**Background**
Warehouse and workshop staff lift boxes and sacks all day, and tire first in the back and the arms. A specialist maker of lifting aids, selling through dealers, wants a back-worn power assist suit with arm support. It helps the hips in a lift and takes part of the load in the hands off the arms.

**Goals**
- Support 10 kg in each hand. Everything in the load's path is to withstand 200 N a hand.
- Assist each hip with 15 N m rated and 40 N m for seconds, and follow the leg at up to 400 deg/s.
- Leave each thigh free from 20 degrees back to 115 forward, and 20 degrees outward.
- Never lock the wearer. Walking must stay possible with the power off.
- Last an eight-hour shift at 100 lifts an hour on one battery, which the wearer's colleague can change without tools.
- Adjust the arm support's height by 70 mm.

**Constraints**
- 200 suits a year. This is a premium product: cost matters less than safety and comfort, but tooling has to pay for itself.
- At most 8 kg ready to wear.
- At most 540 mm wide at the hips, and 100 mm deep behind the wearer's back, when standing.
- One frame size to begin with, for slim wearers with hips up to 300 mm broad.
- Below 60 V d.c., with a stop within the wearer's reach that works without software.
- Indoor use with dust, sweat and the odd splash: IP54.
- Dealers repair it with ordinary hand tools. Pads that touch the wearer come off for washing.
- The maker has a general metal and assembly workshop with machining, welding, printing and sewing. Regular suppliers offer castings, mouldings, sheet metal, gears, springs, composites, electronics, heat treatment and plating.

---

**What a lift asks of the suit**

1. **Hip torque.** With 10 kg in each hand 0.3 m before the hips, each hip needs 20 × 9.81 × 0.3 / 2 = 29 N m. I use 30 N m for everyday lifts and 40 N m as the peak. A deep stoop can ask for 60 N m, and the wearer's own hips give the rest.

2. **Arm load.** The proof load is 200 N at each side. It bends the support hardest when the wearer stoops with the support raised, so I size it there.

**Where the load goes**

3. **One drive at each hip, on a rigid back frame.** A single motor on the back with cables to both legs would save a drive, but the legs move in opposite directions in walking. A soft suit would be lighter, but it has nothing to hold a drive's reaction.

4. **Passive arms.** Two more drives like those at the hips, with covers, would add nearly 3 kg to an 8 kg suit. Instead a strap runs from each glove to a yoke above the shoulders. A mast takes the load down into the frame.

5. **Thigh levers 240 mm long.** They turn 40 N m into 167 N at the cuff. A 150 mm lever would press with 267 N.

**A hip drive 65 mm long**

6. **Motor and gears.** A frameless 70 × 10 mm motor gives 0.75 N m rated and 2.1 N m peak. Two 5:1 planetary stages at about 80% make that 15 and 42 N m. One 25:1 stage in the same 72-tooth ring would need a sun with three teeth. With the same rotor, a 50:1 reducer would make its inertia felt at the leg four times as strongly. At 400 deg/s the rotor turns at 1,667 rpm. At 0.75 N m / 7.2 A it then generates about 18 V, well under the supply.

7. **Gear strength.** At 40 N m each output planet pin carries 40 / (3 × 0.018) = 741 N, or 15 MPa on its 8 × 6 mm bush. Each tooth mesh takes half of that, about 250 MPa in the root (module 0.8, 6 mm wide). Suns and planets are therefore case-hardened 16MnCr5.

8. **Output bearing.** The cuff pushes 111 mm inboard of the bearing, which makes 19 N m of tilting moment. One 50 × 66 × 8 crossed-roller bearing takes it in 8 mm of length, where a pair of ball bearings would need spacing.

9. **No brake.** The leg can turn the gears back with the power off. Urethane-sleeved posts end the travel 5 degrees beyond the controller's limits.

**Letting the leg move sideways**

10. **Abduction inside the lever.** The thigh tube's root turns in two plastic bushes in the 7075 lever, and a cross pin in a slot limits it to 6 degrees in and 24 out. An external hinge would widen the hips. The cuff swivels 15 degrees each way.

**Frame, mast and yoke**

11. **Frame.** 6061 tubes of 19.05 × 2 mm and 15.9 × 2 mm, 4.76 mm hip plates and 3 mm webs are welded together, then treated to T6 because welding softens them. Bending and laser cutting need no dedicated tool at 200 a year.

12. **Steel mast and bow.** With the mast drawn out and the trunk at 60 degrees, the hangers put 400 N × 0.303 m = 121 N m into the mast at its guide. In a 19.05 × 3 mm S355 tube that is 229 MPa against 355. A solid 6061 bar of that diameter would see 178 against 240, a smaller margin. The 15.9 × 2.5 mm bow carries 50 N m beside its weld, 163 MPa, where steel needs no heat treatment. The price is 0.98 kg for the two.

13. **Height.** The mast slides in acetal sleeves. A slit clamp sets it, and a screw in a slot stops it after 80 mm and keeps it from turning.

**Keeping the back flat**

14. **Battery beside the mast.** A pack 37 mm thick lies behind the left hatch, and the power and main boards lie under the right cover. With the pack behind the mast's sleeves, the suit would be 104 mm deep even without a cover.

15. **Wearer's side.** A rolled lumbar shell of 250 cm² under 12 mm of foam spreads the drives' push. Cushions and pads hold by hook-and-loop tape.

**Power, stop and cables**

16. **Supply.** Thirteen cells give 48.1 V, and 54.6 V when full. Above 58 V a chopper feeds a brake resistor. Both drives at peak draw 22 A; the pack is good for 30. Each hip cable carries 11 A through a 16 A plug.

17. **Stop.** One contact of the stop button drops the battery disconnect, the other the drivers' gate supplies.

18. **Routing.** Hip cables follow the lower tube to a driver board on each hip plate. No cable crosses a moving joint, because the lever's sensor reads a magnet on the lever from the fixed side.

**Making it**

- *Tubes:* bent or sawn, some of them coped, and TIG welded in jigs. The hip plates sit on one mandrel so that both drives share an axis.
- *Hip plates:* bored and tapped while flat, except two threads beside the weld seams, which are tapped after heat treatment.
- *Housings, caps, carriers:* turned, then drilled. The housing's stator and ring gear seats are bored in one set-up.
- *Gears:* suns and planets hobbed, hardened and ground on their seats; the ring broached in one cut for both stages.
- *Lever, rail heads, mast brackets:* milled.
- *Large covers:* moulded in PC-ABS with 2.5 mm walls; the domes have 2.2. Pot, dome and shroud fit both sides, so one tool for each makes 400 a year. The rear covers' notches lean 4 degrees, so the mould halves shut on them without slides.
- *Cradle, latch bolts, cable guard:* printed in PETG.
- *Bought:* motors, bearings, seals, battery, switches, connectors, buckles, hooks and gloves.

**Assembly and service**

1. Weld, treat, finish and coat the frame. Weld and zinc plate mast and yoke as one.
2. Build each drive on the bench, its rotor hub pressed on with retaining compound. Two guide pins lead the rotor in against its magnets.
3. Bolt on the drives, then fit driver boards, pots and shrouds.
4. Fit levers with thigh tubes, then domes and cuffs.
5. Mount boards, cradle, switch box and cables.
6. Bolt on the spine plate and doweled brackets, slide in the mast, and shim its guide to the frame.
7. Fit battery, hatch, covers, harness and gloves.

A drive comes off as a unit with hex keys, after its lever and covers.

**Check against the brief**

- *10 kg a hand, 200 N proof:* to be tested. On paper the mast has a margin of 1.5 against yield. Everyday lifts put 80 MPa beside the bow's weld, whose fatigue life has to be worked out. Plain wrist buckles have no stated rating, so these are a type rated for at least 200 N. The straps' seams have no stated rating. In a stoop one side's rated load turns the mast with about 16 N m. Whether the clamp alone holds that depends on its M4 bolt's preload and on friction, still to be calculated. If the clamp slips, the stop screw helps.
- *15 and 40 N m:* missed by the frame. Motor and gears give 15 and 42 on paper, at the assumed 80%, which has to be measured. I estimate first local yield in the spine plate near 200 N at one cuff, against 167. The gusset roots see about 88 MPa at peak, slightly over their fatigue limit, and 66 in everyday lifts. Both need more metal, a thicker spine plate and wider gusset roots. Their sizes have to be worked out, with some weight to pay, and the frame then tested. The model below has neither this metal nor the rim gaskets and wider webs named under IP54 yet, and all of them hold up release. At worst tolerances and hot, the rotor hub's press fit only just holds peak torque, and a slip would put the magnets out of step with their sensor and could reverse the push on the leg. Retaining compound therefore locks it too. At only 5 MPa on 100 mm² it holds 500 N × 6 mm = 3 N m by itself, against 2.1.
- *Rated torque over time:* to be tested. The covers have no vents, and the driver cuts torque when hot.
- *400 deg/s:* to be tested; the voltage allows it.
- *Thigh travel:* met, 25 back and 130 forward against 20 and 115. The 24 degrees about the lever's sloping axis swing a standing leg 22 degrees out, against 20.
- *Free with power off:* to be tested. There is no brake, but the drag of gears and motor is not yet known.
- *Eight hours:* to be tested. 101 Wh over 800 lifts is 454 J each, and the drives' own work is 2 × 30 N m × 1.66 rad = 100 J. I expect the losses to use up the rest, with no reserve. An aged pack would then fall short, so the suit needs a larger one or lower losses.
- *Battery change:* no tools needed, with two finger latches; the force to plug the pack in is to be tested, as its slots leave the blades no play. The cradle is weak as a stop for the open hatch, and needs thicker hinge posts or a strap on the hatch.
- *Height:* met, 80 mm against 70.
- *8 kg:* missed. My first estimate was 8.3 kg, and the pieces add up to about 9.3, before the metal that the frame still needs. No single piece can give back more than 1.3 kg: does the buyer accept the weight, or want frame and drives redesigned lighter at a higher price?
- *Width and depth:* met, 484 and 84 mm against 540 and 100.
- *Hips of 300 mm:* to be tested. There are 330 mm clear between the hip pots and 315 between the cable plugs above them. The 12 mm waist pad on each side leaves 291 mm for the body at the plugs, so it has to be narrower there than at the hips. There is no adjustment, so broader wearers need another frame.
- *Below 60 V, independent stop:* the stop is met, by its two contacts and its place on the right hip, within reach. The battery gives at most 54.6 V, but hard braking isn't covered. At 60 V the 22 ohm resistor takes 164 W, while at 40 N m and 400 deg/s the legs put 559 W into the drives. With the battery full or disconnected the supply could pass 60 V, so I must size a stronger resistor or limit the braking torque. Whether the chopper then holds the supply near 58 V is to be tested.
- *IP54:* missed. The drives are sealed, but the covers have no gaskets. The rims need them, and wider webs to bear them along the covers' upper edges. How they run past tubes and cables has to be worked out. The latch slots above the pack stay open, so a foam gasket surrounds the battery socket's blades, and notches in cradle and left cover drain the space below the pack. Whether the blades' grip keeps the gasket squeezed is to be tested. The boards have a protective coating, and their plugs silicone grease, because the gaps under the turning domes leave the driver boards open to splashes.
- *Hand tools, washable pads:* met. Screws need only hex keys and a spanner, and the pads peel off their tape.
- *Cost:* not costed. Whether the moulds pay for themselves at 200 suits a year is open too, until quotes for moulded and printed covers are compared.

design.py (build123d, millimetres) builds the pieces and their assembly, and ends with product, the parts list, where each made piece names the folder of its shop programs. Its other words: bodies: what moves as one, the first standing still; joins: how the copies of a body hold; joints: a tree, each at 0 in the pose drawn; after: joints that move first; holds_by: the pair that keeps a setting, or hand, or load; stops: copies that meet at the end of a range; couples: gears, screws, belts and cables; springs: their two ends; cables: drawn only; order: each copy with the way it comes from, and how far; show: about six seconds of the product at work; stands: false if it is held, hung or bolted down; mounted: what a wall, door or bench holds; comes_out: pulls right out; yearly: how many are made in a year; spec: the ratings, loads, sizes and flows of such a product; drives: what moves each axis; tools: tool points with their payload. Part 1 of 5:

FILE: design.py
"""Back-worn power assist suit with two hip drives and a passive yoke for the arms.

x is the wearer's right, y forward, z up. Places on the frame are given from the middle of the hip axis.
"""

import functools
import math

from build123d import *


SIDES = (1, -1)  # right, left
CLEAR = {3: 3.4, 4: 4.5, 5: 5.5, 6: 6.6}  # clearance holes, ISO 273
LOOSE = {3: 3.6, 4: 4.8}  # their coarse series, where a screw meets the welded frame
PITCH = {3: 0.5, 4: 0.7, 5: 0.8, 6: 1}  # coarse threads, ISO 261
BREAK = 0.3  # broken edge
LEAD = 0.5  # lead-in of bores and seats
TIGHT = 0.03  # a reamer this much under size makes a dowel's seat

# ---------------------------------------------------------------- welded frame
TUBE, TUBE_WALL = 19.05, 2  # 3/4 inch
FRAME_Y = -160  # plane of the tubes behind the back
FRAME_X = 178  # planes of the tubes beside the hips
FRAME_BEND = 80
HOOP_APEX, HOOP_CORNER, HOOP_LOW = 92, 59, -75  # heights in the middle, at the rear corners and under the drives
HOOP_KNEE, HOOP_END = -37, 14  # y where it levels out and where it ends
HOOP_HALF = [(FRAME_X, FRAME_Y, HOOP_CORNER), (FRAME_X, HOOP_KNEE, HOOP_LOW), (FRAME_X, HOOP_END, HOOP_LOW)]
HOOP_PATH = [(-x, y, z) for x, y, z in HOOP_HALF[::-1]] + [(0, FRAME_Y, HOOP_APEX)] + HOOP_HALF
HOOP_SLOPE = math.degrees(math.atan2(HOOP_APEX - HOOP_CORNER, FRAME_X))
SIDE_TOP, SIDE_SLOPE, SIDE_X = (58, 373), 47, 172  # x and z where the side tube starts, its fall, and x of its corner
SIDE_CORNER = SIDE_TOP[1] - (SIDE_X - SIDE_TOP[0]) * math.tan(math.radians(SIDE_SLOPE))
SIDE_END = (-4, 78)  # y and z on the hip plate
RAIL, RAIL_X, RAIL_TOP = 15.875, 31, 345  # 5/8 inch
RAIL_FOOT = HOOP_APEX - RAIL_X * math.tan(math.radians(HOOP_SLOPE))  # where its axis meets the hoop's
RAIL_SAWN = 3
HEAD_H, HEAD_EDGE, HEAD_T = 81, 8, 16.2  # height, radius of its edges; an even thickness
HEAD_LEAN, HEAD_FLARE = 2.5, (250, 5.5)  # of its inner edge; radius of its outer edge, and that edge's lean at the foot
HEAD_NOTCH = (22, 3)  # radius and depth of the hollow between its horns
STUB_NECK, STUB_CONE, STUB_L, STUB_SPIGOT = 14, 11, 22, 6  # the side tube's tapered end
GUIDE_Z, GUIDE_PAD_X = 403, 26  # screws between rail heads and mast guide
GUIDE_SEAT_X, GUIDE_BORE, GUIDE_RELIEF = 45, 8, 10
POST, POST_PILOT, POST_SEAT, POST_PILOT_L, POST_THREAD = 8, 4, 4.1, 2, 8
COVER_SCREW_Z = (130, 197, 264)
WEB_T = 3.04
WEB_Y = FRAME_Y + TUBE / 2  # its rear face; covers, boards and battery stand on it
WEB_EDGE = {1: [(106, 91, 3), (166, 100, 12), (166, 195, 60), (158, 222, 20)], -1: [(106, 92, 3), (119, 89, 3), (160, 89, 7), (160, 109, 3), (175, 109, 6), (175, 208, 6), (160, 220, 10)]}  # under each cover's rim
GUSSET_ROOT = 12  # radius where the gusset runs into the web, behind the cover
WEB_OUTLINE = {side: [(26, 84, 2), (99, 70, 2), (99, 88, 3), *WEB_EDGE[side], (146, 250, 20), (129, 270, 4), (139, 285, 3), (117, 310, 3), (59, 285, GUSSET_ROOT), (66, 350, 20), (62, 368, 3), (26, 368, 2)]
               for side in SIDES}  # x, z, corner radius
GUSSET_HOLE, GUSSET_HOLES = 16, [(52, 351), (50, 313), (48, 276)]
SPINE_SCREWS = [(54, 333), (55, 295), (44, 296), (45, 112)]
PLATE_T = 4.76
PLATE_IN = FRAME_X + TUBE / 2
PLATE_OUT = PLATE_IN + PLATE_T
PLATE_WING, PLATE_INSET = 81, 4.2  # radius of the lower half; the upper half lies inside the covers
PLUG_AT, PLUG_HOLE = (-36, 78), 12.2  # M12 power socket
WIRE_AT, WIRE_HOLE = (30, 54), 14  # way for the motor's leads and their plug
MOTOR_PLUG_AT = (4, 56)  # on the plate's inner face
LEAD_CLIP_AT = (47, 67)  # screw of the clip that holds the leads down where the dome's rim passes

# ---------------------------------------------------------------- hip drive; z runs outward
FLANGE_Z = 6  # its flange lies on the hip plate's outer face here
HIP_RANGE, HIP_OVERRUN = (-25, 130), 5
LEVER_ANGLE = 204  # the lever points back and down; angles beside the hip run from forward to up
DRIVE_ANGLE = LEVER_ANGLE + sum(HIP_RANGE) / 2 - 180  # the housing's x points away from the middle of the lever's travel
MODULE, SUN_TEETH, PLANET_TEETH, RING_TEETH, PLANETS = 0.8, 18, 27, 72, 3
PRESSURE_ANGLE, BACKLASH = 20, 0.04  # a gear's share
STAGE_RATIO = 1 + RING_TEETH / SUN_TEETH
PLANET_R = MODULE * (SUN_TEETH + PLANET_TEETH) / 2
SUN_TIP, PLANET_TIP = MODULE * (SUN_TEETH + 2), MODULE * (PLANET_TEETH + 2)
PLANET_W, PLANET_BUSH, SUN_BUSH = 6, (8, 10), (6, 8)  # wrapped bushes to ISO 3547: bore, outside
BUSH_OVER, JOURNAL_UNDER = 0.015, 0.02  # a fitted bush's mean bore, and its f7 journal
GEAR_GAP, THRUST_SHIM = 0.2, (14, 8.05, 0.3)  # end play; a hard shim on each face of a planet
PLANET_PIN, PIN_HEAD = 6, (12, 1.2)  # shank and head
PIN_JOURNAL = PLANET_W + 2 * THRUST_SHIM[2] + GEAR_GAP
STATOR_OD, STATOR_ID, STACK, END_TURNS, STATOR_RIM = 70, 51, 10, 5, 2  # frameless motor 70 x 10
ROTOR_BORE, AIR_GAP, MAGNET_OVER, SLOTS, POLES = 40, 0.6, 2, 18, 20
STATOR_Z = -0.4  # its outer end, on the housing's shoulder
STATOR_KEY, STATOR_KEY_L, STATOR_KEY_Z = 2, 10, -8  # a dowel that stands into the stack's keyway
PHASE_WIRE, PHASE_HOLE, PHASE_Z, PHASE_PITCH_ANGLE = 1.8, 3.6, -11.8, 14  # three phases and the thermistor's lead leave through the housing's wall
HUB_Z, HUB_WEB, HUB_SKIRT, HUB_WALL, HUB_LIP, HUB_BOSS, HUB_SEAT = (1.5, 5), 2, -8, 2, 43, 18, 12  # rotor hub
CARRIER_Z, CARRIER_OD, CARRIER_T, SUN_HEX = (12, 24.5), 50, 4, 10  # the faces that the planets' pins seat on
STAGE_Z = tuple(z - (PIN_JOURNAL + PLANET_W) / 2 for z in CARRIER_Z)  # inner faces of the two rows of planets
RING_OD, RING_Z, RING_KNURL = 65, (STAGE_Z[0], CARRIER_Z[1]), 8  # knurled at the end that goes in last
OUT_BORE, OUT_OD, OUT_W, OUT_Z = 50, 66, 8, 26.5  # crossed-roller bearing
OUT_SHOULDERS = (55, 60.5)  # on its inner and outer ring; the seal runs on the first
OUT_TIGHT, CLAMP_GAP = 0.01, 0.2  # both seats; the gap that lets cap and flange bear on the rings alone
SEAL_OD, SEAL_W = 63, 4  # lip seal 55 x 63 x 4
HOUSING_D, HOUSING_Z, HOUSING_PLAY = (87, 80), (-15.8, 35), 0.1  # motor end, gear end; play in the hip plate
FLANGE_D, FLANGE_TOP, MOUNT_CIRCLE, MOUNT_SCREWS = 108, 14, 98, 6
CAP_CIRCLE, CAP_SCREWS, CAP_T, CAP_BOSS = 73, 8, 2, 66.5  # bearing cap
REAR_CIRCLE, REAR_SCREWS, REAR_T, REAR_WEB = 79, 4, 2.5, 2
REAR_SPIGOT, REAR_BOSS, REAR_LIP = (72, 67.4, 2.6), 22, 14  # outside, inside and length
REAR_NEST = [(46, -14.7, 51), (36, -11, 38.8, -8.6)]  # the encoder's recess inside the rotor: diameter and floor of each step, and its wall
REAR_LAND, REAR_GROOVE = (34, -6), (8, 1)  # the step that the encoder's screws go into; the way for its flat lead
GUIDE_PIN, GUIDE_PIN_L, GUIDE_PIN_PLAY = 3, 20, 0.1  # they enter the housing before the magnets enter the stator
GUIDE_PIN_ANGLES, JACK_ANGLES = (90, 260), (110, 290)  # the cap fits one way only; two threads draw it off again
O_RING, O_GROOVE = (70, 1), (70.4, 1.5)
SHAFT, BALL_OD, BALL_W, BALL_Z, BALL_SHOULDER = 8, 16, 5, (-10, -4), 10  # two 688 bearings
BALL_SEATS = (BALL_OD - 0.01, BALL_OD + 0.01)  # the rear one is pressed in and locates the rotor; the other comes on the shaft and floats, H7
HOLDER_STUD, HOLDER_T, MAGNET, MAGNET_SEAT = (4, 5), 2.6, (6, 2), 1.5
LEVER_Z, LEVER_HUB, LEVER_SCREWS = (40, 47), 58, 6
SOCKET_Z, SOCKET_D, SOCKET_X = 35, 28, (41, 48, 76)  # the thigh tube's bearing: square from, round from, mouth
ROOT_PLANE = PLATE_OUT - FLANGE_Z + SOCKET_Z  # x of the thigh tube's root
LEVER_FILLET, NECK_FILLET, NECK_BEVEL = 8, 3.048, 2  # at the hub; where the neck meets the socket, and its edges there
ROOT_BUSH, ROOT_BUSH_L, ROOT_PIN, ROOT_PIN_L = 22.225, 12.7, 4, 28  # 3/4 x 7/8 x 1/2 inch bushes
ROOT_X = (43.5, 44.5)  # floor of the bore, end of the tube
ROOT_PIN_X = 60
ABDUCTION = (-6, 24)  # in and out
STOP_R, STOP_SLEEVE, STOP_L = 48, 15, 16  # urethane stops
STOP_STEM, STOP_FOOT, STOP_BORE = 10, 6.5, 6.2  # their posts, whose feet pass under the lever
STOP_ANGLE = 180 - (HIP_RANGE[1] - HIP_RANGE[0]) / 2 - HIP_OVERRUN - math.degrees(math.asin((SOCKET_D + STOP_SLEEVE) / 2 / STOP_R))
ARC_MAGNET_T, ARC_MAGNET_H, ARC_MAGNET_SPAN = 1.3, 5, 200
PCB_T, BOARD_HOLE, LEAD_HOLE = 1.6, 3.2, 1.75  # holes for M3, and for a soldered lead of 1 mm2
ENCODER_PITCH = CAP_CIRCLE * math.sin(math.pi / CAP_SCREWS)  # the board takes two of the bearing cap's screws
ENCODER_R = CAP_CIRCLE / 2 * math.cos(math.pi / CAP_SCREWS)
ENCODER_SIZE, ENCODER_BACK, ENCODER_SPACER = (17, 36), 4, 4
DRIVER_SIZE, DRIVER_Z, DRIVER_SPACER, BOARD_EDGE = (54, 50), 83, 3, 4
DRIVER_PORTS = dict(supply=(-24, 0), motor=(24, 0), encoder=(13.4, 20.8), thermistor=(5, 20.8))
SUPPLY_PITCH, PHASE_PITCH, ENCODER_PORT = 4, 11.6, (ENCODER_SIZE[0] - ENCODER_BACK, 0)
THERMAL_PAD, THERMAL_PAD_X = (16, 33), 13.5  # under the half bridges and their shunts

# ---------------------------------------------------------------- hip covers
SKIN = 2.5  # wall of the mouldings
DRAFT, SHUT_OFF = 1.5, 4  # lean of walls, and of the notches and steps where the halves of a mould meet
HIP_R, HIP_TOP_R, HIP_TOP_Z = 80, 44, 82  # outline of pot and shroud
POT_TOP, POT_EAR, POT_RIM, POT_DEPTH = 66, -5, 2.5, 22.5  # its side walls reach round the plate between the first two heights; 330 is clear between the pots
POT_LOW, POT_CHEEK, POT_EDGE, POT_DRAFT = 63, 64.5, 8, 3  # it stays inside the hoop
POT_SCREWS = [(-49.5, 0), (44, 49), (44, -49)]  # up and across
WELL, WELL_WALL, WELL_FLOOR = 7, 1.6, 2
SHROUD_Z, SHROUD_LOW = (-4.5, 24), 7.5
SHROUD_SLOPE = (26, 56)  # it starts beyond the socket's travel, so that the gap under the socket never closes
SHROUD_EDGE, SHROUD_LIP = 3, (8, 19)  # the lip's height and its reach over the pot
SHROUD_LUG, SHROUD_LUG_R, SHROUD_LUG_ANGLES = 9, 74, (100, 135, -100, -135)
SHROUD_BOSSES = [(114, 10), (114, -10)]  # up and across
DOME_R, DOME_Z, DOME_WALL, DOME_DRAFT = 76, (21, 50), 2.2, 3
DOME_PROFILE = [(DOME_R, DOME_Z[0], 0), (75.5, 28, 8), (48, DOME_Z[1], 30)]  # radius, z, corner radius
DOME_SOCKET = [(8, 36, 48.5), (38, 28, 53), (63, 20.5, 52.8), (88, 16, 52)]  # x, radius and top of the flared socket
DOME_SCREW_R, DOME_SEAT, DOME_SPOT = 24, 48.3, (8, 1.2)  # its bosses stand in spot faces of the lever
BOX_SIZE, BOX_AT, BOX_CORNER, BOX_EDGE, BOX_LID = (70, 46, 26), (114, 5), 6, 4, 1.52  # up, forward, outward
BOX_WELL, BOX_WELL_FLOOR, BOX_HOLE_Z = 8.6, 4.5, 11.5
STOP_HOLE, ROCKER_HOLE, ELBOW_HOLE = (19, 16.5), (-19, 20), (15, 8)  # height above the box's middle, diameter

# ---------------------------------------------------------------- thigh
THIGH_BEND, THIGH_CORNER = 45, 139
THIGH_X, THIGH_Y, THIGH_KNEE = 197, -34, -198
SWIVEL_Z, SWIVEL_RANGE, THIGH_SAWN = -240, 15, 7  # the tube's sawn end lies this far above the swivel
BOSS, BOSS_ENDS = 22.225, (-11, 17)  # the 7/8 inch boss across the tube's end, inboard and outboard of its axis
SWIVEL_PIN, SWIVEL_BUSH, SWIVEL_PLAY = 14, (16, 12, 22, 1), 0.2  # bush: outside, length, flange and its thickness; end play a side
SPINDLE_FILLET, SWIVEL_SHIM = 1, (22, 16, 1)  # the shim keeps the bush off the fillet
SPINDLE_ENDS = (BOSS_ENDS[0] - SWIVEL_BUSH[3] - SWIVEL_PLAY - SWIVEL_SHIM[2], BOSS_ENDS[1] + SWIVEL_BUSH[3] + SWIVEL_PLAY)  # its shoulder and its tip
SPINDLE_FLANGE, SPINDLE_T, SPINDLE_R, SPINDLE_SCREWS, SPINDLE_THREAD = 56, 5, 22.5, 4, 11  # screws and stops lie on one circle
SWIVEL_STOP, SWIVEL_STOP_L = 6, 20  # dowel pins
CUFF_T, CUFF_H, CUFF_HEEL = 3.42, 72, -30  # cuff plate, and its rear edge
CUFF_X = THIGH_X + SPINDLE_ENDS[0] - SPINDLE_T  # its outer face
CUFF_WIDE, CUFF_BACK, CUFF_FRONT, CUFF_R = 140, -80, 98, 60  # outside of the band, from the swivel
CUFF_BAND, CUFF_BAND_T, CUFF_TOP, CUFF_GAP = 138, 3, -140, 11
CUFF_PAD, CUFF_PAD_T = 110, 8
THIGH_STRAP, THIGH_STRAP_Z = 38, -160
STUD, STUD_X, STUD_POST = (14, 1.5), -62, 4
HIP_HEIGHT = CUFF_BAND - CUFF_TOP  # the cuffs' lower edges lie at z = 0

# ---------------------------------------------------------------- rear covers; x across, y up, z out of the web
CROWN_X, CROWN_H, CROWN_R = 40, 50, 480
CROWN_PROFILE = [(40, 25, 0), (90, 50, 40), (268, 50, 240), (340, 32, 0)]  # y, z, corner radius
COVER_EDGE = 4.5
COVER_INNER = [(102.5, 58, 7), (19.5, 74, 7), (19.5, 267, 7), (123, 324, 7), (152, 292, 7), (134, 274, 4)]  # x, y, corner radius
COVER_OUTER = {1: [(153, 252, 40), (166, 195, 150), (166, 100, 12), (106, 91, 8)], -1: [(152, 255, 30), (157, 225, 60), (157, 93, 9), (106, 92, 8)]}
COVER_WELL_Z = 42
COVER_BOSS, COVER_BOSSES = 9, [(85, 98), (122, 262)]  # screwed from the front
TUBE_ROOM, CABLE_ROOM = 0.7, 7
CROSSING, CROSSING_Z = (114, 18, 28), 19  # height, width and depth of the cables' way across the spine, and their level in it
BAY, BAY_H, BAY_EDGE = (119, 160, 89, 246), 45, 4  # raised block for the latches: x from, x to, y from, y to
STEP, STEP_H, STEP_EDGE, STEP_ROOT = (148, 175, 109, 227), 33, 3, SKIN / 2  # the step runs into the block in a radius
STRIP, STRIP_AT = (8, 94, 0.5), (165.5, 172)
HATCH, SEAM = (55, 153, 105, 236), 0.5
HINGE_DEPTH, HINGE_PIN, HINGE_PIN_L, HINGE_KNUCKLE, HATCH_OPEN = 3.8, 2, 12, 9, 95
HINGE_X = HATCH[0] + SEAM + 0.1 + HINGE_DEPTH
HINGE_Z = CROWN_H - CROWN_R + math.sqrt((CROWN_R - HINGE_DEPTH) ** 2 - (HINGE_X - CROWN_X) ** 2)
LATCH_X, LATCH_IN, LATCH_TRAVEL = 141, 15.5, 4  # knob's middle, in from the hatch's end
KNOB, KNOB_STEM, LATCH_PLAY = (18, 27, 4), (7, 8, 2.5), 0.2
GATE_ROOM = 0.5  # more room behind the drawn-back knob, for what is left of its gate
KNOB_SUNK, KNOB_RIB, KNOB_RIBS = 0.5, (13, 1.2, 0.6), (4.5, 7, 9.5)  # depth of the hatch's recess; the grip ribs and their places
BOLT, BOLT_Y, BOLT_LEAD, BOLT_RAMP = (14, 7), (-26.5, 18.5), (1, 0.3), (3.5, 30)  # the ramp's run, and its angle to the way the hatch shuts
SPRING_D, SPRING_WIRE, SPRING_FITTED, SPRING_FREE, SPRING_COILS, SPRING_Y, SPRING_PEG = 4, 0.5, 14, 18.5, 11, -7, 3  # 5 N when shut
BATTERY, BATTERY_AT, BATTERY_STEP = (84, 116, 37), (107, 170.5), (20, 41, 6)
BATTERY_PAD, BATTERY_PAD_X = (16, 24, 8), 137  # soft polyurethane foam in the hatch, squeezed 31% on the battery: 20 kPa, 8 N
BLADE_SOCKET, BLADE_Y, BLADE_SCREWS = (12, 42, 8), 150, 34
SOCKET_GASKET = (12, 26, 0.5), (8, 19)  # outside and fitted thickness, window for the blades; soft polyurethane foam 0.8 thick, squeezed 38%: 25 kPa, 4 N
DRAIN = (138, 5, 4)  # notches below the battery, in cradle and left cover: x, width, height
CRADLE_WALL, CRADLE_H, CRADLE_PLAY, CRADLE_POST = 2, 22, 0.4, (8, 5.5)
CRADLE_LEAD, CRADLE_REST = (1.5, 30), 3  # width and angle of the lead-in on all its rims; thickness of the hatch's rest
CRADLE_SCREWS = [(107, 104), (107, 237), (51, 126), (51, 226)]
CRADLE_BEAM = (41, 6, 36)  # height of the thick wall that backs the hinge; width and length of its returns
POWER_SIZE, POWER_AT = (84, 64), (106, 142)
MAIN_SIZE, MAIN_AT = (76, 54), (98, 212)
POWER_PORTS, MAIN_PORT = dict(battery=(-30, 10), left=(-30, -12), right=(-2, -22), switch=(25, 27), brake=(37, 17), link=(-8, 28)), (0, -19)
PLUG_PEG = (3, 8.02, 3.175)  # the Mega-Fit battery socket's two pegs: diameter, and place from its middle
STANDOFF_D, STANDOFF_L = 4.2, 8
RESISTOR, RESISTOR_FEET, RESISTOR_PITCH, RESISTOR_AT = (27.3, 14, 14.8), (28, 2.3), (18.3, 19.8), (88, 262)  # aluminium-housed, 25 W
GUARD, GUARD_Z, GUARD_ROOF, GUARD_EAR = (14, 14), (103, 123), (18.6, 20.2), (7, 3)  # its block; the span and faces of its roof over the cables
BOOT_OUTLINE, BOOT_T, BOOT_PLUG, BOOT_BINDING = [(17, 76, 10), (30, 112, 30), (27, 137, 12)], 11, 9, (7, 1.5)

# ---------------------------------------------------------------- mast and yoke
MAST_Y, MAST_LOW, MAST_TRAVEL = -181, 82, 80
MAST_WALL, BOW, BOW_WALL = 3, 15.875, 2.5  # the bow is 5/8 inch
BOW_VENT = 3  # from the bow into the mast: vents the weld and drains the plating bath
SPINE_T, SPINE_WINDOWS = 4.76, [(0, 273, 34), (0, 352, 50)]
SPINE_Y = WEB_Y + WEB_T  # its rear face
SPINE_OUTLINE = [(52, 72, 8), (52, 118, 10), (38, 135, 10), (38, 245, 10), (61, 266, 10)]  # up to the ears for the shoulder straps
REACH = SPINE_Y - MAST_Y  # from the mast's axis to the spine plate
SLEEVE, SLEEVE_BORE, SLEEVE_SEAT, SLEEVE_SEAM = 26, 19.4, 22.5, 357
FOOT_BUSH_LIP, FOOT_BUSH_L = (27, 1.2), 6
MAST_Z = dict(collar=141, foot=164, foot_top=187, clamp=293, sleeve=320, guide=384, top=411)
BRACKET_W, BRACKET_SCREW, BRACKET_FILLET, BRACKET_THREAD = 28, 9, 5, 9
CLAMP_BORE, CLAMP_SLIT, CLAMP_LUG, CLAMP_BOLT = 19.2, 2, 22, (16, 313)  # the bolt's y and z
CLAMP_SCREW_Z, CLAMP_DOWEL_Z = (302.5, 310.5), (296, 317)
DOWEL, DOWEL_L, DOWEL_SLACK, DOWEL_OVER = 3, 10, 0.03, 6  # two set each bracket on the spine plate, so that the three bores are in line
GUIDE_W, GUIDE_BACK, GUIDE_EAR, GUIDE_SCREW_Z = 36, 14, 12, 394
SHIM = (8, 4, 0.5)  # picked to suit the welded frame, between guide and rail head
GUIDE_HALF = GUIDE_PAD_X - SHIM[2]
MAST_STOP_Z, MAST_SLOT = 176, 4.2
YOKE_APEX, YOKE_CORNER, YOKE_TIP, YOKE_BENDS = 488, (153, 590), (180, -50, 600), (69, 40)
YOKE_PATH = [(-YOKE_TIP[0], *YOKE_TIP[1:]), (-YOKE_CORNER[0], MAST_Y, YOKE_CORNER[1]), (0, MAST_Y, YOKE_APEX), (YOKE_CORNER[0], MAST_Y, YOKE_CORNER[1]), YOKE_TIP]
YOKE_RADII = (YOKE_BENDS[1], *YOKE_BENDS)
FORK_Z = YOKE_APEX + YOKE_BENDS[0] * (math.hypot(YOKE_CORNER[0], YOKE_CORNER[1] - YOKE_APEX) / YOKE_CORNER[0] - 1)
MAST_SAWN = 2  # the sawn end lies this far under the bow's axis
EYE_SEAT, EYE_PLUG, EYE_PLUG_L, EYE_COLLAR, EYE_PIN, EYE_PIN_L, EYE_PIN_Z = 11.5, 11.45, 22, 2, 3, 16, -17
HANGER_R, HANGER_WIRE, HANGER_COLLAR = 7, 4, (13, 3)  # eye screw: middle of its wire
HANGER_Z = HANGER_COLLAR[1] + HANGER_R + 1

# ---------------------------------------------------------------- straps and pads
WEBBING, BAR, SEWN, EYE_ANGLE = 1.5, 3, 6, 15  # thickness; buckles' bars; stitched lap; slope of an eye
EYE_R = (BAR + WEBBING) / 2 + 0.05
HAND_STRAP = 20
HAND_BARS = dict(hook=32, top=69, tail=83, buckle=518, tab=555)  # along the strap from the hanger
HAND_POSE = {1: (27.5, 25), -1: (24, 18)}  # degrees below level and forward
HAND_ROLL, GLOVE_TURN, GLOVE_PITCH = 20, 25, 22
PULL_LOOP = (24, 8)  # length and radius
HOOK_WIRE, HOOK_R, HOOK_L = 3, 7.5, 20
GATE_WIRE, GATE_ANGLES = 1.5, (250, 325)  # the hook's sprung gate, from its swivel
HOOK_PLAY = HOOK_R - (HOOK_WIRE + HANGER_WIRE) / 2 - 0.1  # from the eye's wire to the middle of the hook
GLOVE_X, GLOVE_DROP, GLOVE_WALL = 542, 23, 1.5
GLOVE_ROWS = [(0, 62, 54), (22, 64, 50), (44, 80, 52), (70, 80, 52), (84, 78, 46), (96, 68, 34)]  # along, wide, high
HARNESS = 25
SHOULDER_AT, SHOULDER_TILT = (43, 410), 20
SHOULDER_PATH = [(None, 32, 20), (-88, 158, 60), (55, 168, 90), (108, 60, 120), (108, -68, 0)]  # y, distance along the tilt, radius
STRAP_SLOT, SLOT_CORNER, EAR_BAR, EAR_SIDE = (28, 6), 1.5, 8, 5  # the straps go through slots in the spine plate; the metal above and beside a shoulder strap's
SHOULDER_END = 24  # of the doubled run, past its second bend
SLIDER_AT, CROSS_AT = (62, 94), 40  # along the strap's rising part
SHOULDER_PAD, SHOULDER_PAD_T = 46, 6
TAIL_AT, TAIL_TURN, TAIL_LEGS = 12, 42, [80, (-78.5, 55), 235]
CHEST_Z, CHEST_X, CHEST_Y, CHEST_R = 235, 150, 108, 75
CHEST_SLOT_X, WEAVE_ANGLE = 16, 60
CHEST_PANEL, CHEST_PANEL_T = (70, 150), 2
BELT, BELT_Z, BELT_X, BELT_Y, BELT_R = 50, 110, 151, 112, 88
BELT_PAD, BELT_PAD_T, BELT_PAD_DROP, BELT_PAD_GAP = 104, 12, 6, 62
SHELL_T, SHELL_H, SHELL_WRAP, SHELL_CORNER = 2.28, 96, 45, 10  # the lumbar shell spreads the drives' 720 N over 250 cm2 of the pelvis; degrees of the belt's corners
SHELL_SCREW_X, SHELL_SCREW_OVER, SHELL_SPACER = 30, 30, (9, 4.3, WEBBING)  # the belt runs between the spacers, behind the shell
SHELL_SCREW_ROOM = 12  # holes in the waist pad, which stands 10 above the screws' heads
FREE_END = 65  # degrees of a strap's corner that its free end lies on
CUSHION_OUTLINE, CUSHION_T = [(38, 158, 10), (38, 240, 20), (58, 260, 20), (58, 390, 20)], 10  # it covers the plate and its screws down to the waist pad
BUCKLES = {HAND_STRAP: (37, 7), HARNESS: (44, 8), BELT: (66, 11)}  # side-release buckles: between the bars, thickness
LADDER_BARS, PINCH_BAR = 14, 15

ON = (Align.CENTER, Align.CENTER, Align.MIN)
UNDER = (Align.CENTER, Align.CENTER, Align.MAX)


# ================================================================ shapes that several pieces share
def polar(radius, angle):
    return (radius * math.cos(math.radians(angle)), radius * math.sin(math.radians(angle)))


def circle_of(radius, count, first=0):
    return [polar(radius, first + 360 * k / count) for k in range(count)]


def corners_of(size, edge=BOARD_EDGE):
    return [(i * (size[0] / 2 - edge), j * (size[1] / 2 - edge)) for i in (-1, 1) for j in (-1, 1)]


def mirrored(corners):
    """A half outline and its image across the y axis."""
    return [*corners, *[(-x, y, r) for x, y, r in corners[::-1]]]


def outline(corners):
    """A polygon of (x, y, corner radius)."""
    area = sum(a[0] * b[1] - b[0] * a[1] for a, b in zip(corners, [*corners[1:], corners[0]]))
    with BuildSketch() as sketch:
        Polygon(*[c[:2] for c in (corners if area > 0 else corners[::-1])], align=None)
        for x, y, radius in corners:
            if radius:
                fillet(sketch.vertices().sort_by_distance((x, y, 0))[0], radius)
    return sketch.sketch


def chamfered(profile):
    """Outside and inside of a turned piece, each a rising list of (diameter, z) or (diameter, z, chamfer), with the chamfers drawn out."""
    outside, inside = profile
    loop, drawn = [*outside, *inside[::-1]], []
    for k, (d, z, *size) in enumerate(loop):
        here = Vector(d / 2, z)
        ways = [(Vector(p[0] / 2, p[1]) - here).normalized() for p in (loop[k - 1], loop[(k + 1) % len(loop)])]
        drawn.append([(2 * p.X, p.Y) for p in (here + way * size[0] for way in ways)] if size else [(d, z)])
    return sum(drawn[:len(outside)], []), sum(drawn[len(outside):], [])[::-1]


def half_section(profile):
    outside, inside = chamfered(profile)
    with BuildSketch(Plane.XZ) as sketch:
        Polygon(*[(d / 2, z) for d, z in outside + inside[::-1]], align=None)
    return sketch.sketch


def sleeve(outer, bore, length, edge=BREAK):
    """The profile of a plain ring that stands on z = 0."""
    ends = lambda d: [(d, z, edge) if d and edge else (d, z) for z in (0, length)]
    return ends(outer), ends(bore)


def turned(profile):
    with BuildPart() as piece:
        revolve(half_section(profile), Axis.Z)
    return piece.part


def flanks(teeth, internal=False):
    """Each tooth's points from root over tip to root: three on each involute, and one more where it runs on under the base circle."""
    pitch = MODULE * teeth / 2
    base = pitch * math.cos(math.radians(PRESSURE_ANGLE))
    root, tip = (pitch - MODULE, pitch + 1.25 * MODULE) if internal else (pitch - 1.25 * MODULE, pitch + MODULE)
    involute = lambda r: math.tan(math.acos(min(base / r, 1))) - math.acos(min(base / r, 1))
    half = lambda r: math.degrees((math.pi * MODULE / 2 + (BACKLASH if internal else -BACKLASH)) / 2 / pitch + involute(pitch) - involute(r))
    start = max(root, base)
    radii = ([root] if root < base else []) + [start, start + 0.4 * (tip - start), tip]
    return [[[polar(r, 360 * k / teeth + hand * half(r)) for r in radii[::-hand]] for hand in (-1, 1)] for k in range(teeth)]


@functools.cache
def gear(teeth, internal=False):
    """A spur gear's outline with a tooth on the x axis; internal: the hole of a ring gear, with a gap there."""
    rows = flanks(teeth, internal)
    with BuildSketch() as sketch:
        with BuildLine():
            for (up, down), (following, _) in zip(rows, [*rows[1:], rows[0]]):
                ThreePointArc(*up[-3:])
                Line(up[-1], down[0])
                ThreePointArc(*down[:3])
                Polyline(*down[2:], *following[:-2])
        make_face()
    return sketch.sketch


def bent_tube(corners, radii, d=TUBE, wall=TUBE_WALL):
    with BuildPart() as tube:
        with BuildLine() as path:
            FilletPolyline(*corners, radius=radii)
        with BuildSketch(Plane(corners[0], z_dir=Vector(corners[1]) - Vector(corners[0]))):
            Circle(d / 2)
            Circle(d / 2 - wall, mode=Mode.SUBTRACT)
        sweep(path=path.line)
    return tube.part


# A strip's course is (start, heading, legs) of its middle line; a leg is a straight length, or a bend (degrees to the left, radius).
def walk(start, heading, legs):
    """Place and heading at the start and after each leg."""
    stations = [(Vector(start), heading)]
    for leg in legs:
        at, way = stations[-1]
        if isinstance(leg, tuple):
            side = math.copysign(90, leg[0])
            stations.append((at + Vector(polar(leg[1], way + side)) - Vector(polar(leg[1], way + leg[0] + side)), way + leg[0]))
        else:
            stations.append((at + Vector(polar(leg, way)), way))
    return stations


def through(corners):
    """The course along (x, y, radius) corners."""
    runs = [Vector(b[:2]) - Vector(a[:2]) for a, b in zip(corners, corners[1:])]
    ways = [math.degrees(math.atan2(run.Y, run.X)) for run in runs]
    legs = [runs[0].length]
    for before, after, run, corner in zip(ways, ways[1:], runs[1:], corners[1:]):
        turn = (after - before + 180) % 360 - 180
        tangent = corner[2] * math.tan(math.radians(abs(turn) / 2))
        legs[-1:] = [legs[-1] - tangent, (turn, corner[2]), run.length - tangent]
    return corners[0][:2], ways[0], legs


def eye(hand):
    """Legs that take webbing round a bar on that hand and back onto itself."""
    slope = math.radians(EYE_ANGLE)
    run = (EYE_R * (1 + math.cos(slope)) - BAR * (1 - math.cos(slope)) - WEBBING - 0.05) / math.sin(slope)
    return [(hand * (180 + EYE_ANGLE), EYE_R), run, (-hand * EYE_ANGLE, BAR), SEWN]


def adjustable(course):
    """A loop with a sewn eye at its start; its end goes round a bar, and lies back along the last corner."""
    (turn, radius), straight = course[2][-2:]
    legs = eye(-1)[:-1]
    return ended(course, eye(1), [*legs, straight + walk((0, 0), 0, legs)[-1][0].X, (-FREE_END, radius + WEBBING + 0.05)])


def ended(course, first=(), last=()):
    """A course with more legs at its ends, each list going away from it."""
    start, heading, legs = course
    at, way = walk(start, heading + 180, first)[-1]
    back = [(-leg[0], leg[1]) if isinstance(leg, tuple) else leg for leg in first[::-1]]
    return at, way + 180, [*back, *legs, *last]


def strip(course, thickness, width, holes=()):
    """Webbing, foam or sheet along a course in the xy plane; holes are (x, y, z, diameter) on its straights."""
    stations = walk(*course)
    beside = lambda station, side: station[0] + Vector(polar(side * thickness / 2, station[1] + 90))
    with BuildPart() as piece:
        with BuildSketch():
            with BuildLine():
                for side in (1, -1):
                    for a, b, leg in zip(stations, stations[1:], course[2]):
                        if isinstance(leg, tuple):
                            ThreePointArc(beside(a, side), beside(walk(*a, [(leg[0] / 2, leg[1])])[1], side), beside(b, side))
                        else:
                            Line(beside(a, side), beside(b, side))
                for end in (stations[0], stations[-1]):
                    Line(beside(end, 1), beside(end, -1))
            make_face()
        extrude(amount=width / 2, both=True)
        for x, y, z, d in holes:
            with Locations(Plane((x, y, z), z_dir=polar(1, stations[straight_at(course, x, y)[0]][1] + 90))):
                Cylinder(d / 2, 2 * thickness, mode=Mode.SUBTRACT)
    return piece.part


def straight_at(course, x, y):
    """The straight leg that a point lies on, and how far along it."""
    for k, ((at, way), leg) in enumerate(zip(walk(*course), course[2])):
        along = (Vector(x, y) - at).dot(Vector(polar(1, way)))
        if not isinstance(leg, tuple) and 0 < along < leg and (at + Vector(polar(along, way)) - Vector(x, y)).length < 0.01:
            return k, along


def plate(corners, thickness, holes=()):
    """A flat piece on z = 0; holes are (x, y, diameter)."""
    with BuildPart() as piece:
        with BuildSketch():
            add(outline(corners))
            for x, y, d in holes:
                with Locations((x, y)):
                    Circle(d / 2, mode=Mode.SUBTRACT)
        extrude(amount=thickness)
    return piece.part


def oblong(size, radius, at=(0, 0)):
    return [(at[0] + i * size[0] / 2, at[1] + j * size[1] / 2, radius) for i, j in ((-1, -1), (1, -1), (1, 1), (-1, 1))]


def taper(d, z0, z1, degrees, at=(0, 0)):
    """A drafted round that is d across at z0, and grows by that angle toward z1."""
    radii = [d / 2, d / 2 + abs(z1 - z0) * math.tan(math.radians(degrees))]
    return Solid.make_cone(*(radii if z1 > z0 else radii[::-1]), abs(z1 - z0), Plane((*at, min(z0, z1))))


def pad(face, z0, z1, degrees, edge=0):
    """A drafted block on an outline that holds at z0, with a rounded edge at z1."""
    with BuildPart() as block:
        extrude(face.moved(Pos(0, 0, z0)), amount=z1 - z0, taper=degrees)
        if edge > 0:
            fillet(block.faces().sort_by(Axis.Z)[-1 if z1 > z0 else 0].edges(), edge)
    return block.part


def inset(face, by):
    with BuildSketch() as sketch:
        add(face)
        if by:
            offset(amount=-by)
    return sketch.sketch


def arch(plane, width, top, length):
    """A round-topped notch that is open downward, drawn in plane and reaching length both ways."""
    centre, lean = top - width / 2, math.radians(SHUT_OFF)
    x, y = width / 2 * math.cos(lean), centre + width / 2 * math.sin(lean)
    foot = x + (y + 2) * math.tan(lean)
    with BuildPart() as notch:
        with BuildSketch(plane):
            with BuildLine():
                Polyline((-x, y), (-foot, -2), (foot, -2), (x, y))
                ThreePointArc((x, y), (0, top), (-x, y))
            make_face()
        extrude(amount=length, both=True)
    return notch.part


def upright(x, y, angle):
    """The plane through (x, y) that faces that angle and has z as its y."""
    return Plane((x, y, 0), x_dir=polar(1, angle + 90), z_dir=polar(1, angle))


# ================================================================ welded frame
def side_path(side):
    return [(side * SIDE_TOP[0], FRAME_Y, SIDE_TOP[1]), (side * SIDE_X, FRAME_Y, SIDE_CORNER), (side * FRAME_X, *SIDE_END)]


def make_hoop():
    return bent_tube(HOOP_PATH, FRAME_BEND)


def make_right_side_tube():
    return bent_tube(side_path(1), FRAME_BEND)


def make_left_side_tube():
    return bent_tube(side_path(-1), FRAME_BEND)


def make_rail():
    with BuildPart() as rail:
        with BuildSketch(Plane.XY.offset(RAIL_SAWN)):
            Circle(RAIL / 2)
            Circle(RAIL / 2 - TUBE_WALL, mode=Mode.SUBTRACT)
        extrude(amount=RAIL_TOP - RAIL_FOOT - RAIL_SAWN)
        Cylinder(TUBE / 2, 2 * TUBE, rotation=(0, 90 + HOOP_SLOPE, 0), mode=Mode.SUBTRACT)  # cope for the hoop
        with Locations(*[(0, 0, z - RAIL_FOOT) for z in COVER_SCREW_Z]):  # seats of the posts; the far holes vent the weld
            Cylinder(POST_SEAT / 2, 2 * RAIL, rotation=(90, 0, 0), mode=Mode.SUBTRACT)
    return rail.part


HEAD_SEAT = Plane((GUIDE_SEAT_X - RAIL_X, 0, GUIDE_Z - RAIL_TOP), z_dir=(1, 0, 0))
STUB = Plane((SIDE_TOP[0] - RAIL_X, 0, SIDE_TOP[1] - RAIL_TOP), z_dir=Vector(side_path(1)[0]) - Vector(side_path(1)[1]))
RELIEF_X, RELIEF_Z = GUIDE_PAD_X - RAIL_X - GUIDE_RELIEF / 2, MAST_Z["guide"] - RAIL_TOP - 1  # centre of the round end of the flat for the guide


def head_outline(over=0, notch=False):
    """Seen from the rear; over draws it on past both ends."""
    half, lean, (radius, angle) = HEAD_T / 2, math.tan(math.radians(HEAD_LEAN)), HEAD_FLARE
    centre = Vector(half, 0) + Vector(polar(radius, -angle))
    with BuildSketch() as sketch:
        Polygon((-half - over * lean, -over), (HEAD_H, -over), (HEAD_H, HEAD_H + over), (-half + (HEAD_H + over) * lean, HEAD_H + over), align=None)
        with Locations(centre):
            Circle(radius, mode=Mode.SUBTRACT)
        if notch:
            with Locations(sketch.edges().sort_by(Axis.Y)[-1].center() + Vector(0, HEAD_NOTCH[0] - HEAD_NOTCH[1])):
                Circle(HEAD_NOTCH[0], mode=Mode.SUBTRACT)
    return Plane.XZ * sketch.sketch


def make_rail_head():
    with BuildPart() as head:
        extrude(head_outline(), amount=HEAD_T / 2, both=True)
        fillet(head.edges().filter_by(lambda e: e.length > HEAD_H - 1), HEAD_EDGE)
        extrude(head_outline(notch=True), amount=HEAD_T, both=True, mode=Mode.INTERSECT)
        with BuildSketch(Plane.XZ):
            with Locations((RELIEF_X, RELIEF_Z + HEAD_H / 2)):
                SlotCenterToCenter(HEAD_H, GUIDE_RELIEF, rotation=90)
        extrude(amount=HEAD_T, both=True, mode=Mode.SUBTRACT)
        with Locations(HEAD_SEAT):
            Cylinder(LOOSE[4] / 2, 4 * TUBE, mode=Mode.SUBTRACT)
            Cylinder(GUIDE_BORE / 2, TUBE, align=ON, mode=Mode.SUBTRACT)
        with Locations(STUB):
            add(turned(([(STUB_NECK, 0), (STUB_NECK, STUB_L), (0, STUB_L + 0.3 * STUB_NECK)], [(0, 0)])), mode=Mode.SUBTRACT)
    return head.part


STUB_PROFILE = ([(TUBE - 2 * TUBE_WALL - 0.25, -STUB_SPIGOT, LEAD), (TUBE - 2 * TUBE_WALL - 0.25, 0), (TUBE, 0), (STUB_NECK - 0.1, STUB_CONE), (STUB_NECK - 0.1, STUB_L, LEAD)], [(0, -STUB_SPIGOT), (0, STUB_L)])


def make_tube_end():
    return turned(STUB_PROFILE)


POST_L = COVER_WELL_Z - SKIN - TUBE / 2 - RAIL / 2
POST_PROFILE = ([(POST_PILOT, -POST_PILOT_L, BREAK), (POST_PILOT, 0), (POST, 0), (POST, POST_L, BREAK)],
                [(0, -POST_PILOT_L), (0, POST_L - POST_THREAD - 3), (2.5, POST_L - POST_THREAD - 2.3), (2.5, POST_L - POST_THREAD), (3, POST_L - POST_THREAD), (3, POST_L)])


def make_cover_post():
    return turned(POST_PROFILE)


def board_holes(size, at):
    return [(at[0] + x, at[1] + y) for x, y in corners_of(size)]


BLADE_X = BATTERY_AT[0] - BATTERY[0] / 2 + BLADE_SOCKET[0] / 2
BLADE_HOLES = [(BLADE_X, BLADE_Y + k * BLADE_SCREWS / 2) for k in (-1, 1)]
STANDOFFS = board_holes(POWER_SIZE, POWER_AT) + board_holes(MAIN_SIZE, MAIN_AT)
WEB_HOLES = [(*p, GUSSET_HOLE) for p in GUSSET_HOLES] + [(*p, LOOSE[4]) for p in SPINE_SCREWS + COVER_BOSSES]
SWITCH_WAY, SWITCH_CABLE = (144, 184, 10), 4.5  # the switch cable's hole in the right web
CLIP_SCREW = (72, 101)  # of the clip that leads the right hip's cable along the hoop
RESISTOR_HOLES = [(RESISTOR_AT[0] + hand * RESISTOR_PITCH[0] / 2, RESISTOR_AT[1] + hand * RESISTOR_PITCH[1] / 2) for hand in SIDES]


def make_right_web():
    return plate(WEB_OUTLINE[1], WEB_T, WEB_HOLES + [(*p, STANDOFF_D) for p in STANDOFFS] + [(*p, 3) for p in [CLIP_SCREW, *RESISTOR_HOLES]] + [SWITCH_WAY])


def make_left_web():
    return plate(WEB_OUTLINE[-1], WEB_T, WEB_HOLES + [(*p, 3) for p in CRADLE_SCREWS + BLADE_HOLES])


def hip_outline(by=0):
    """The egg that pot, shroud and plate share: x points up, y across."""
    angle = math.degrees(math.acos((HIP_R - HIP_TOP_R) / HIP_TOP_Z))
    (x0, y0), (x1, y1) = polar(HIP_R - by, angle), polar(HIP_TOP_R - by, angle)
    with BuildSketch() as egg:
        with BuildLine():
            ThreePointArc((x0, y0), (by - HIP_R, 0), (x0, -y0))
            Line((x0, -y0), (HIP_TOP_Z + x1, -y1))
            ThreePointArc((HIP_TOP_Z + x1, -y1), (HIP_TOP_Z + HIP_TOP_R - by, 0), (HIP_TOP_Z + x1, y1))
            Line((HIP_TOP_Z + x1, y1), (x0, y0))
        make_face()
    return egg.sketch


MOUNT_HOLES = circle_of(MOUNT_CIRCLE / 2, MOUNT_SCREWS, 180 / MOUNT_SCREWS)
SHROUD_LUGS = [polar(SHROUD_LUG_R, angle) for angle in SHROUD_LUG_ANGLES]
DRIVER_HOLES = board_holes(DRIVER_SIZE[::-1], (DRIVER_Z, 0))

# The hip plate's x points up and its y to the rear.
PLATE_HOLES = ([(*p, CLEAR[5]) for p in circle_of(MOUNT_CIRCLE / 2, MOUNT_SCREWS, DRIVE_ANGLE - 90 + 180 / MOUNT_SCREWS)]
               + [(PLUG_AT[1], -PLUG_AT[0], PLUG_HOLE), (WIRE_AT[1], -WIRE_AT[0], WIRE_HOLE)])
PLATE_THREADS = [(*p, 3) for p in [*POT_SCREWS, *DRIVER_HOLES, (LEAD_CLIP_AT[1], -LEAD_CLIP_AT[0])]] + [(*p, 4) for p in SHROUD_LUGS + SHROUD_BOSSES]
SEAM_THREADS = [max(DRIVER_HOLES), SHROUD_LUGS[0]]  # the upper rear screws of driver board and shroud, at the seams of side tube and hoop


def hip_plate_outline():
    with BuildSketch() as sketch:
        Circle(PLATE_WING)
        with Locations((POT_EAR - 1, 0)):
            Rectangle(2 * PLATE_WING, 3 * PLATE_WING, align=(Align.MIN, Align.CENTER), mode=Mode.SUBTRACT)
        add(hip_outline(PLATE_INSET))
    return sketch.sketch


def make_hip_plate():
    with BuildPart() as piece:
        extrude(hip_plate_outline(), amount=PLATE_T)
        with Locations(Plane.XY.offset(PLATE_T), Plane.YX):
            CounterSinkHole(HOUSING_D[0] / 2, HOUSING_D[0] / 2 + LEAD, counter_sink_angle=90)
        for x, y, d in PLATE_HOLES + PLATE_THREADS:
            with Locations((x, y)):
                Hole(d / 2)
    return piece.part


OUT_TOP = OUT_Z + OUT_W
MOUTH_Z = HOUSING_Z[0] + REAR_SPIGOT[2] + BREAK
HOUSING_PROFILE = (
    [(HOUSING_D[0] - HOUSING_PLAY, HOUSING_Z[0], LEAD), (HOUSING_D[0] - HOUSING_PLAY, FLANGE_Z), (FLANGE_D, FLANGE_Z, BREAK), (FLANGE_D, FLANGE_TOP, BREAK), (HOUSING_D[1], FLANGE_TOP), (HOUSING_D[1], HOUSING_Z[1], BREAK)],
    [(REAR_SPIGOT[0], HOUSING_Z[0], LEAD), (REAR_SPIGOT[0], MOUTH_Z), (STATOR_OD + 0.05, MOUTH_Z, LEAD), (STATOR_OD + 0.05, STATOR_Z), (STATOR_OD - STATOR_RIM, STATOR_Z), (STATOR_OD - STATOR_RIM, RING_Z[0]),
     (RING_OD, RING_Z[0], LEAD), (RING_OD, RING_Z[1]), (OUT_SHOULDERS[1], RING_Z[1]), (OUT_SHOULDERS[1], OUT_Z), (OUT_OD - OUT_TIGHT, OUT_Z), (OUT_OD - OUT_TIGHT, HOUSING_Z[1], BREAK)])
CAP_HOLES = circle_of(CAP_CIRCLE / 2, CAP_SCREWS, -180 / CAP_SCREWS)
REAR_HOLES = circle_of(REAR_CIRCLE / 2, REAR_SCREWS, 180 / REAR_SCREWS)
GUIDE_PIN_HOLES, JACK_HOLES = ([polar(REAR_CIRCLE / 2, angle) for angle in angles] for angles in (GUIDE_PIN_ANGLES, JACK_ANGLES))
GUIDE_PIN_DEPTH = GUIDE_PIN_L - REAR_T + 1
STOP_HOLES = [polar(STOP_R, hand * STOP_ANGLE) for hand in SIDES]
HOUSING_THREAD, PILOT_PAST = 7, 2  # depth of the M3 threads, and of the drill beyond a thread
KEY_SEAT = STATOR_KEY - TIGHT / 2
MOTOR_WALL = (HOUSING_D[0] - STATOR_OD) / 2
PHASE_ANGLES = [(k - 1.5) * PHASE_PITCH_ANGLE for k in range(4)]


def on_motor_wall(angle, z):
    """Facing out of the housing."""
    return Plane((*polar((HOUSING_D[0] - HOUSING_PLAY) / 2, angle), z), x_dir=(0, 0, 1), z_dir=polar(1, angle))


PHASE_PORTS, KEY_PORT = [on_motor_wall(angle, PHASE_Z) for angle in PHASE_ANGLES], on_motor_wall(180, STATOR_KEY_Z)


def drilled(d, depth):
    """A blind hole going down from z = 0, with the drill's point."""
    return turned(([(0, -depth - 0.3 * d), (d, -depth), (d, 0)], [(0, 0)]))


def tapped(d, depth):
    """A blind thread going down from z = 0, with its core hole and the drill's point."""
    core, end = d - PITCH[d], -depth - PILOT_PAST
    return turned(([(0, end - 0.3 * core), (core, end), (core, -depth), (d, -depth), (d, 0)], [(0, 0)]))


def make_drive_housing():
    with BuildPart() as housing:
        revolve(half_section(HOUSING_PROFILE), Axis.Z)
        with Locations(*MOUNT_HOLES):
            Hole(5 / 2)
        with Locations(*STOP_HOLES):
            Hole(6 / 2)
        with Locations(*[(x, y, HOUSING_Z[1]) for x, y in CAP_HOLES], *[Plane((x, y, HOUSING_Z[0]), z_dir=(0, 0, -1)) for x, y in REAR_HOLES]):
            add(tapped(3, HOUSING_THREAD), mode=Mode.SUBTRACT)
        with Locations(*[Plane((x, y, HOUSING_Z[0]), z_dir=(0, 0, -1)) for x, y in GUIDE_PIN_HOLES]):
            add(drilled(GUIDE_PIN + GUIDE_PIN_PLAY, GUIDE_PIN_DEPTH), mode=Mode.SUBTRACT)
        for ports, d in ((PHASE_PORTS, PHASE_HOLE), ([KEY_PORT], KEY_SEAT)):
            with Locations(*ports):
                Cylinder(d / 2, 2 * MOTOR_WALL + 2, mode=Mode.SUBTRACT)
    return housing.part


STOP_PROFILE = ([(STOP_SLEEVE, 0, BREAK), (STOP_SLEEVE, STOP_FOOT, BREAK), (STOP_STEM, STOP_FOOT), (STOP_STEM, STOP_L, LEAD)], [(STOP_BORE, 0), (STOP_BORE, STOP_L)])


def make_stop_post():
    return turned(STOP_PROFILE)


RING_PROFILE = sleeve(RING_OD + 0.03, MODULE * (RING_TEETH - 2) - 0.4, RING_Z[1] - RING_Z[0], 0)  # the plain end centres it; the straight knurl holds the torque, hot or cold
RING_PROFILE[0][:] = [(*p, BREAK) for p in RING_PROFILE[0]]
RING_PHASE = 180 / RING_TEETH


def make_ring_gear():
    with BuildPart() as ring:
        revolve(half_section(RING_PROFILE), Axis.Z)
        extrude(gear(RING_TEETH, True).rotate(Axis.Z, RING_PHASE), amount=RING_Z[1], mode=Mode.SUBTRACT)
    return ring.part


def toothed(profile, teeth, z0, z1):
    with BuildPart() as wheel:
        revolve(half_section(profile), Axis.Z)
        with BuildSketch(Plane.XY.offset(z0)):
            Circle(MODULE * teeth)
            add(gear(teeth), mode=Mode.SUBTRACT)
        extrude(amount=z1 - z0, mode=Mode.SUBTRACT)
    return wheel.part


SHAFT_END, HUB_SEAT_D = BALL_Z[0], HUB_SEAT + 0.04
SUN_TOP = tuple(z - GEAR_GAP for z in CARRIER_Z)
SHAFT_PROFILE = ([(SHAFT, SHAFT_END, LEAD), (SHAFT, BALL_Z[1] + BALL_W), (BALL_SHOULDER, BALL_Z[1] + BALL_W), (BALL_SHOULDER, HUB_Z[0]), (HUB_SEAT_D, HUB_Z[0], BREAK),
                  (HUB_SEAT_D, HUB_Z[1]), (SUN_TIP - 0.02, HUB_Z[1]), (SUN_TIP - 0.02, SUN_TOP[0], BREAK)], [(0, SHAFT_END), (0, SUN_TOP[0])])
STUD_HOLE = (HOLDER_STUD[0], HOLDER_STUD[1] + 1)


def make_rotor_shaft():
    with BuildPart() as shaft:
        add(toothed(SHAFT_PROFILE, SUN_TEETH, HUB_Z[1], SUN_TOP[0]))
        with Locations(Plane((0, 0, SHAFT_END), z_dir=(0, 0, -1))):
            add(drilled(*STUD_HOLE), mode=Mode.SUBTRACT)
    return shaft.part


MAGNETS_TOP, HUB_TOP = STATOR_Z + MAGNET_OVER, HUB_Z[0] + HUB_WEB
HUB_PROFILE = ([(ROTOR_BORE - 0.03, HUB_SKIRT, LEAD), (ROTOR_BORE - 0.03, MAGNETS_TOP), (HUB_LIP, MAGNETS_TOP), (HUB_LIP, HUB_TOP, BREAK), (HUB_BOSS, HUB_TOP), (HUB_BOSS, HUB_Z[1], BREAK)],
               [(ROTOR_BORE - 2 * HUB_WALL, HUB_SKIRT, BREAK), (ROTOR_BORE - 2 * HUB_WALL, HUB_Z[0]), (HUB_SEAT, HUB_Z[0]), (HUB_SEAT, HUB_Z[1], LEAD)])


def make_rotor_hub():
    return turned(HUB_PROFILE)


HOLDER_PROFILE = ([(BALL_SHOULDER + 0.5, -HOLDER_T, BREAK), (BALL_SHOULDER + 0.5, 0), (HOLDER_STUD[0] - 0.05, 0), (HOLDER_STUD[0] - 0.05, HOLDER_STUD[1], BREAK)], [(0, -HOLDER_T), (0, HOLDER_STUD[1])])
MAGNET_POCKET = (MAGNET[0] + 0.1, MAGNET_SEAT)


def make_magnet_holder():
    with BuildPart() as holder:
        revolve(half_section(HOLDER_PROFILE), Axis.Z)
        with Locations((0, 0, -HOLDER_T)):
            Cylinder(MAGNET_POCKET[0] / 2, MAGNET_POCKET[1], align=ON, mode=Mode.SUBTRACT)
    return holder.part


SPACER_PROFILE = sleeve(BALL_OD - 0.125, REAR_LIP, BALL_Z[1] - BALL_Z[0] - BALL_W, 0)


def make_bearing_spacer():
    return turned(SPACER_PROFILE)


REAR_Z = (HOUSING_Z[0] - REAR_T, HOUSING_Z[0] - REAR_T + REAR_WEB, HOUSING_Z[0] + REAR_SPIGOT[2], BALL_Z[1] + BALL_W)  # back, web's inner face, ends of spigot and boss
O_RING_Z, ENCODER_FLOOR = HOUSING_Z[0] + 1.1, REAR_NEST[1][1]
(WIDE_NEST, DEEP_NEST), SPIGOT_D = REAR_NEST, REAR_SPIGOT[0] - 0.05
REAR_PROFILE = ([(HOUSING_D[0] - 0.2, REAR_Z[0], BREAK), (HOUSING_D[0] - 0.2, HOUSING_Z[0]), (SPIGOT_D, HOUSING_Z[0]), (SPIGOT_D, REAR_Z[2], BREAK), (DEEP_NEST[2], REAR_Z[2]),
                 DEEP_NEST[2:], (REAR_LAND[0], DEEP_NEST[3]), (*REAR_LAND, BREAK), (REAR_BOSS, REAR_LAND[1]), (REAR_BOSS, REAR_Z[3], BREAK)],
                [(WIDE_NEST[0], REAR_Z[0], BREAK), WIDE_NEST[:2], (DEEP_NEST[0], WIDE_NEST[1]), DEEP_NEST[:2], (REAR_LIP, ENCODER_FLOOR), (REAR_LIP, BALL_Z[0]), (BALL_SEATS[0], BALL_Z[0]), (BALL_SEATS[0], BALL_Z[0] + BALL_W),
                 (BALL_SEATS[1], BALL_Z[1]), (BALL_SEATS[1], REAR_Z[3], LEAD)])
ENCODER_HOLES = [(0, hand * ENCODER_PITCH / 2) for hand in (-1, 1)]
REAR_SINK = 6.8  # ISO 10642 M3


def make_rear_cap():
    with BuildPart() as cap:
        revolve(half_section(REAR_PROFILE), Axis.Z)
        with BuildSketch(Plane.XY.offset(REAR_Z[1])):  # a trough for the windings' ends
            Circle(REAR_SPIGOT[1] / 2)
            Circle(WIDE_NEST[2] / 2, mode=Mode.SUBTRACT)
        extrude(amount=END_TURNS, mode=Mode.SUBTRACT)
        with BuildSketch(Plane.XY.offset(O_RING_Z)):
            Circle(SPIGOT_D / 2 + 1)
            Circle(O_GROOVE[0] / 2, mode=Mode.SUBTRACT)
        extrude(amount=O_GROOVE[1] / 2, both=True, mode=Mode.SUBTRACT)
        with Locations((0, 0, REAR_Z[0])):
            Box(HOUSING_D[0], *REAR_GROOVE, align=(Align.MIN, Align.CENTER, Align.MIN), mode=Mode.SUBTRACT)
        with Locations(*[Plane((x, y, REAR_Z[0]), z_dir=(0, 0, -1)) for x, y in REAR_HOLES]):
            CounterSinkHole(CLEAR[3] / 2, REAR_SINK / 2, counter_sink_angle=90)
        for spots, d in ((GUIDE_PIN_HOLES, GUIDE_PIN - TIGHT), (JACK_HOLES + ENCODER_HOLES, 3)):
            with Locations(*spots):
                Hole(d / 2)
    return cap.part


PLANET_PROFILE = sleeve(PLANET_TIP - 0.02, PLANET_BUSH[1], PLANET_W)


def make_planet():
    return toothed(PLANET_PROFILE, PLANET_TEETH, 0, PLANET_W)


JOURNAL_D = PLANET_BUSH[0] - JOURNAL_UNDER
PIN_SHANKS = (CARRIER_T - GEAR_GAP, LEVER_Z[1] - CARRIER_Z[1] - LEAD)


def pin_profile(shank):
    """It is pressed in until the journal's end seats on the carrier at z = 0; the head keeps the planet on."""
    head = -PIN_JOURNAL - PIN_HEAD[1]
    return ([(PIN_HEAD[0], head, BREAK), (PIN_HEAD[0], -PIN_JOURNAL), (JOURNAL_D, -PIN_JOURNAL), (JOURNAL_D, 0), (PLANET_PIN, 0), (PLANET_PIN, shank, BREAK)], [(0, head), (0, shank)])
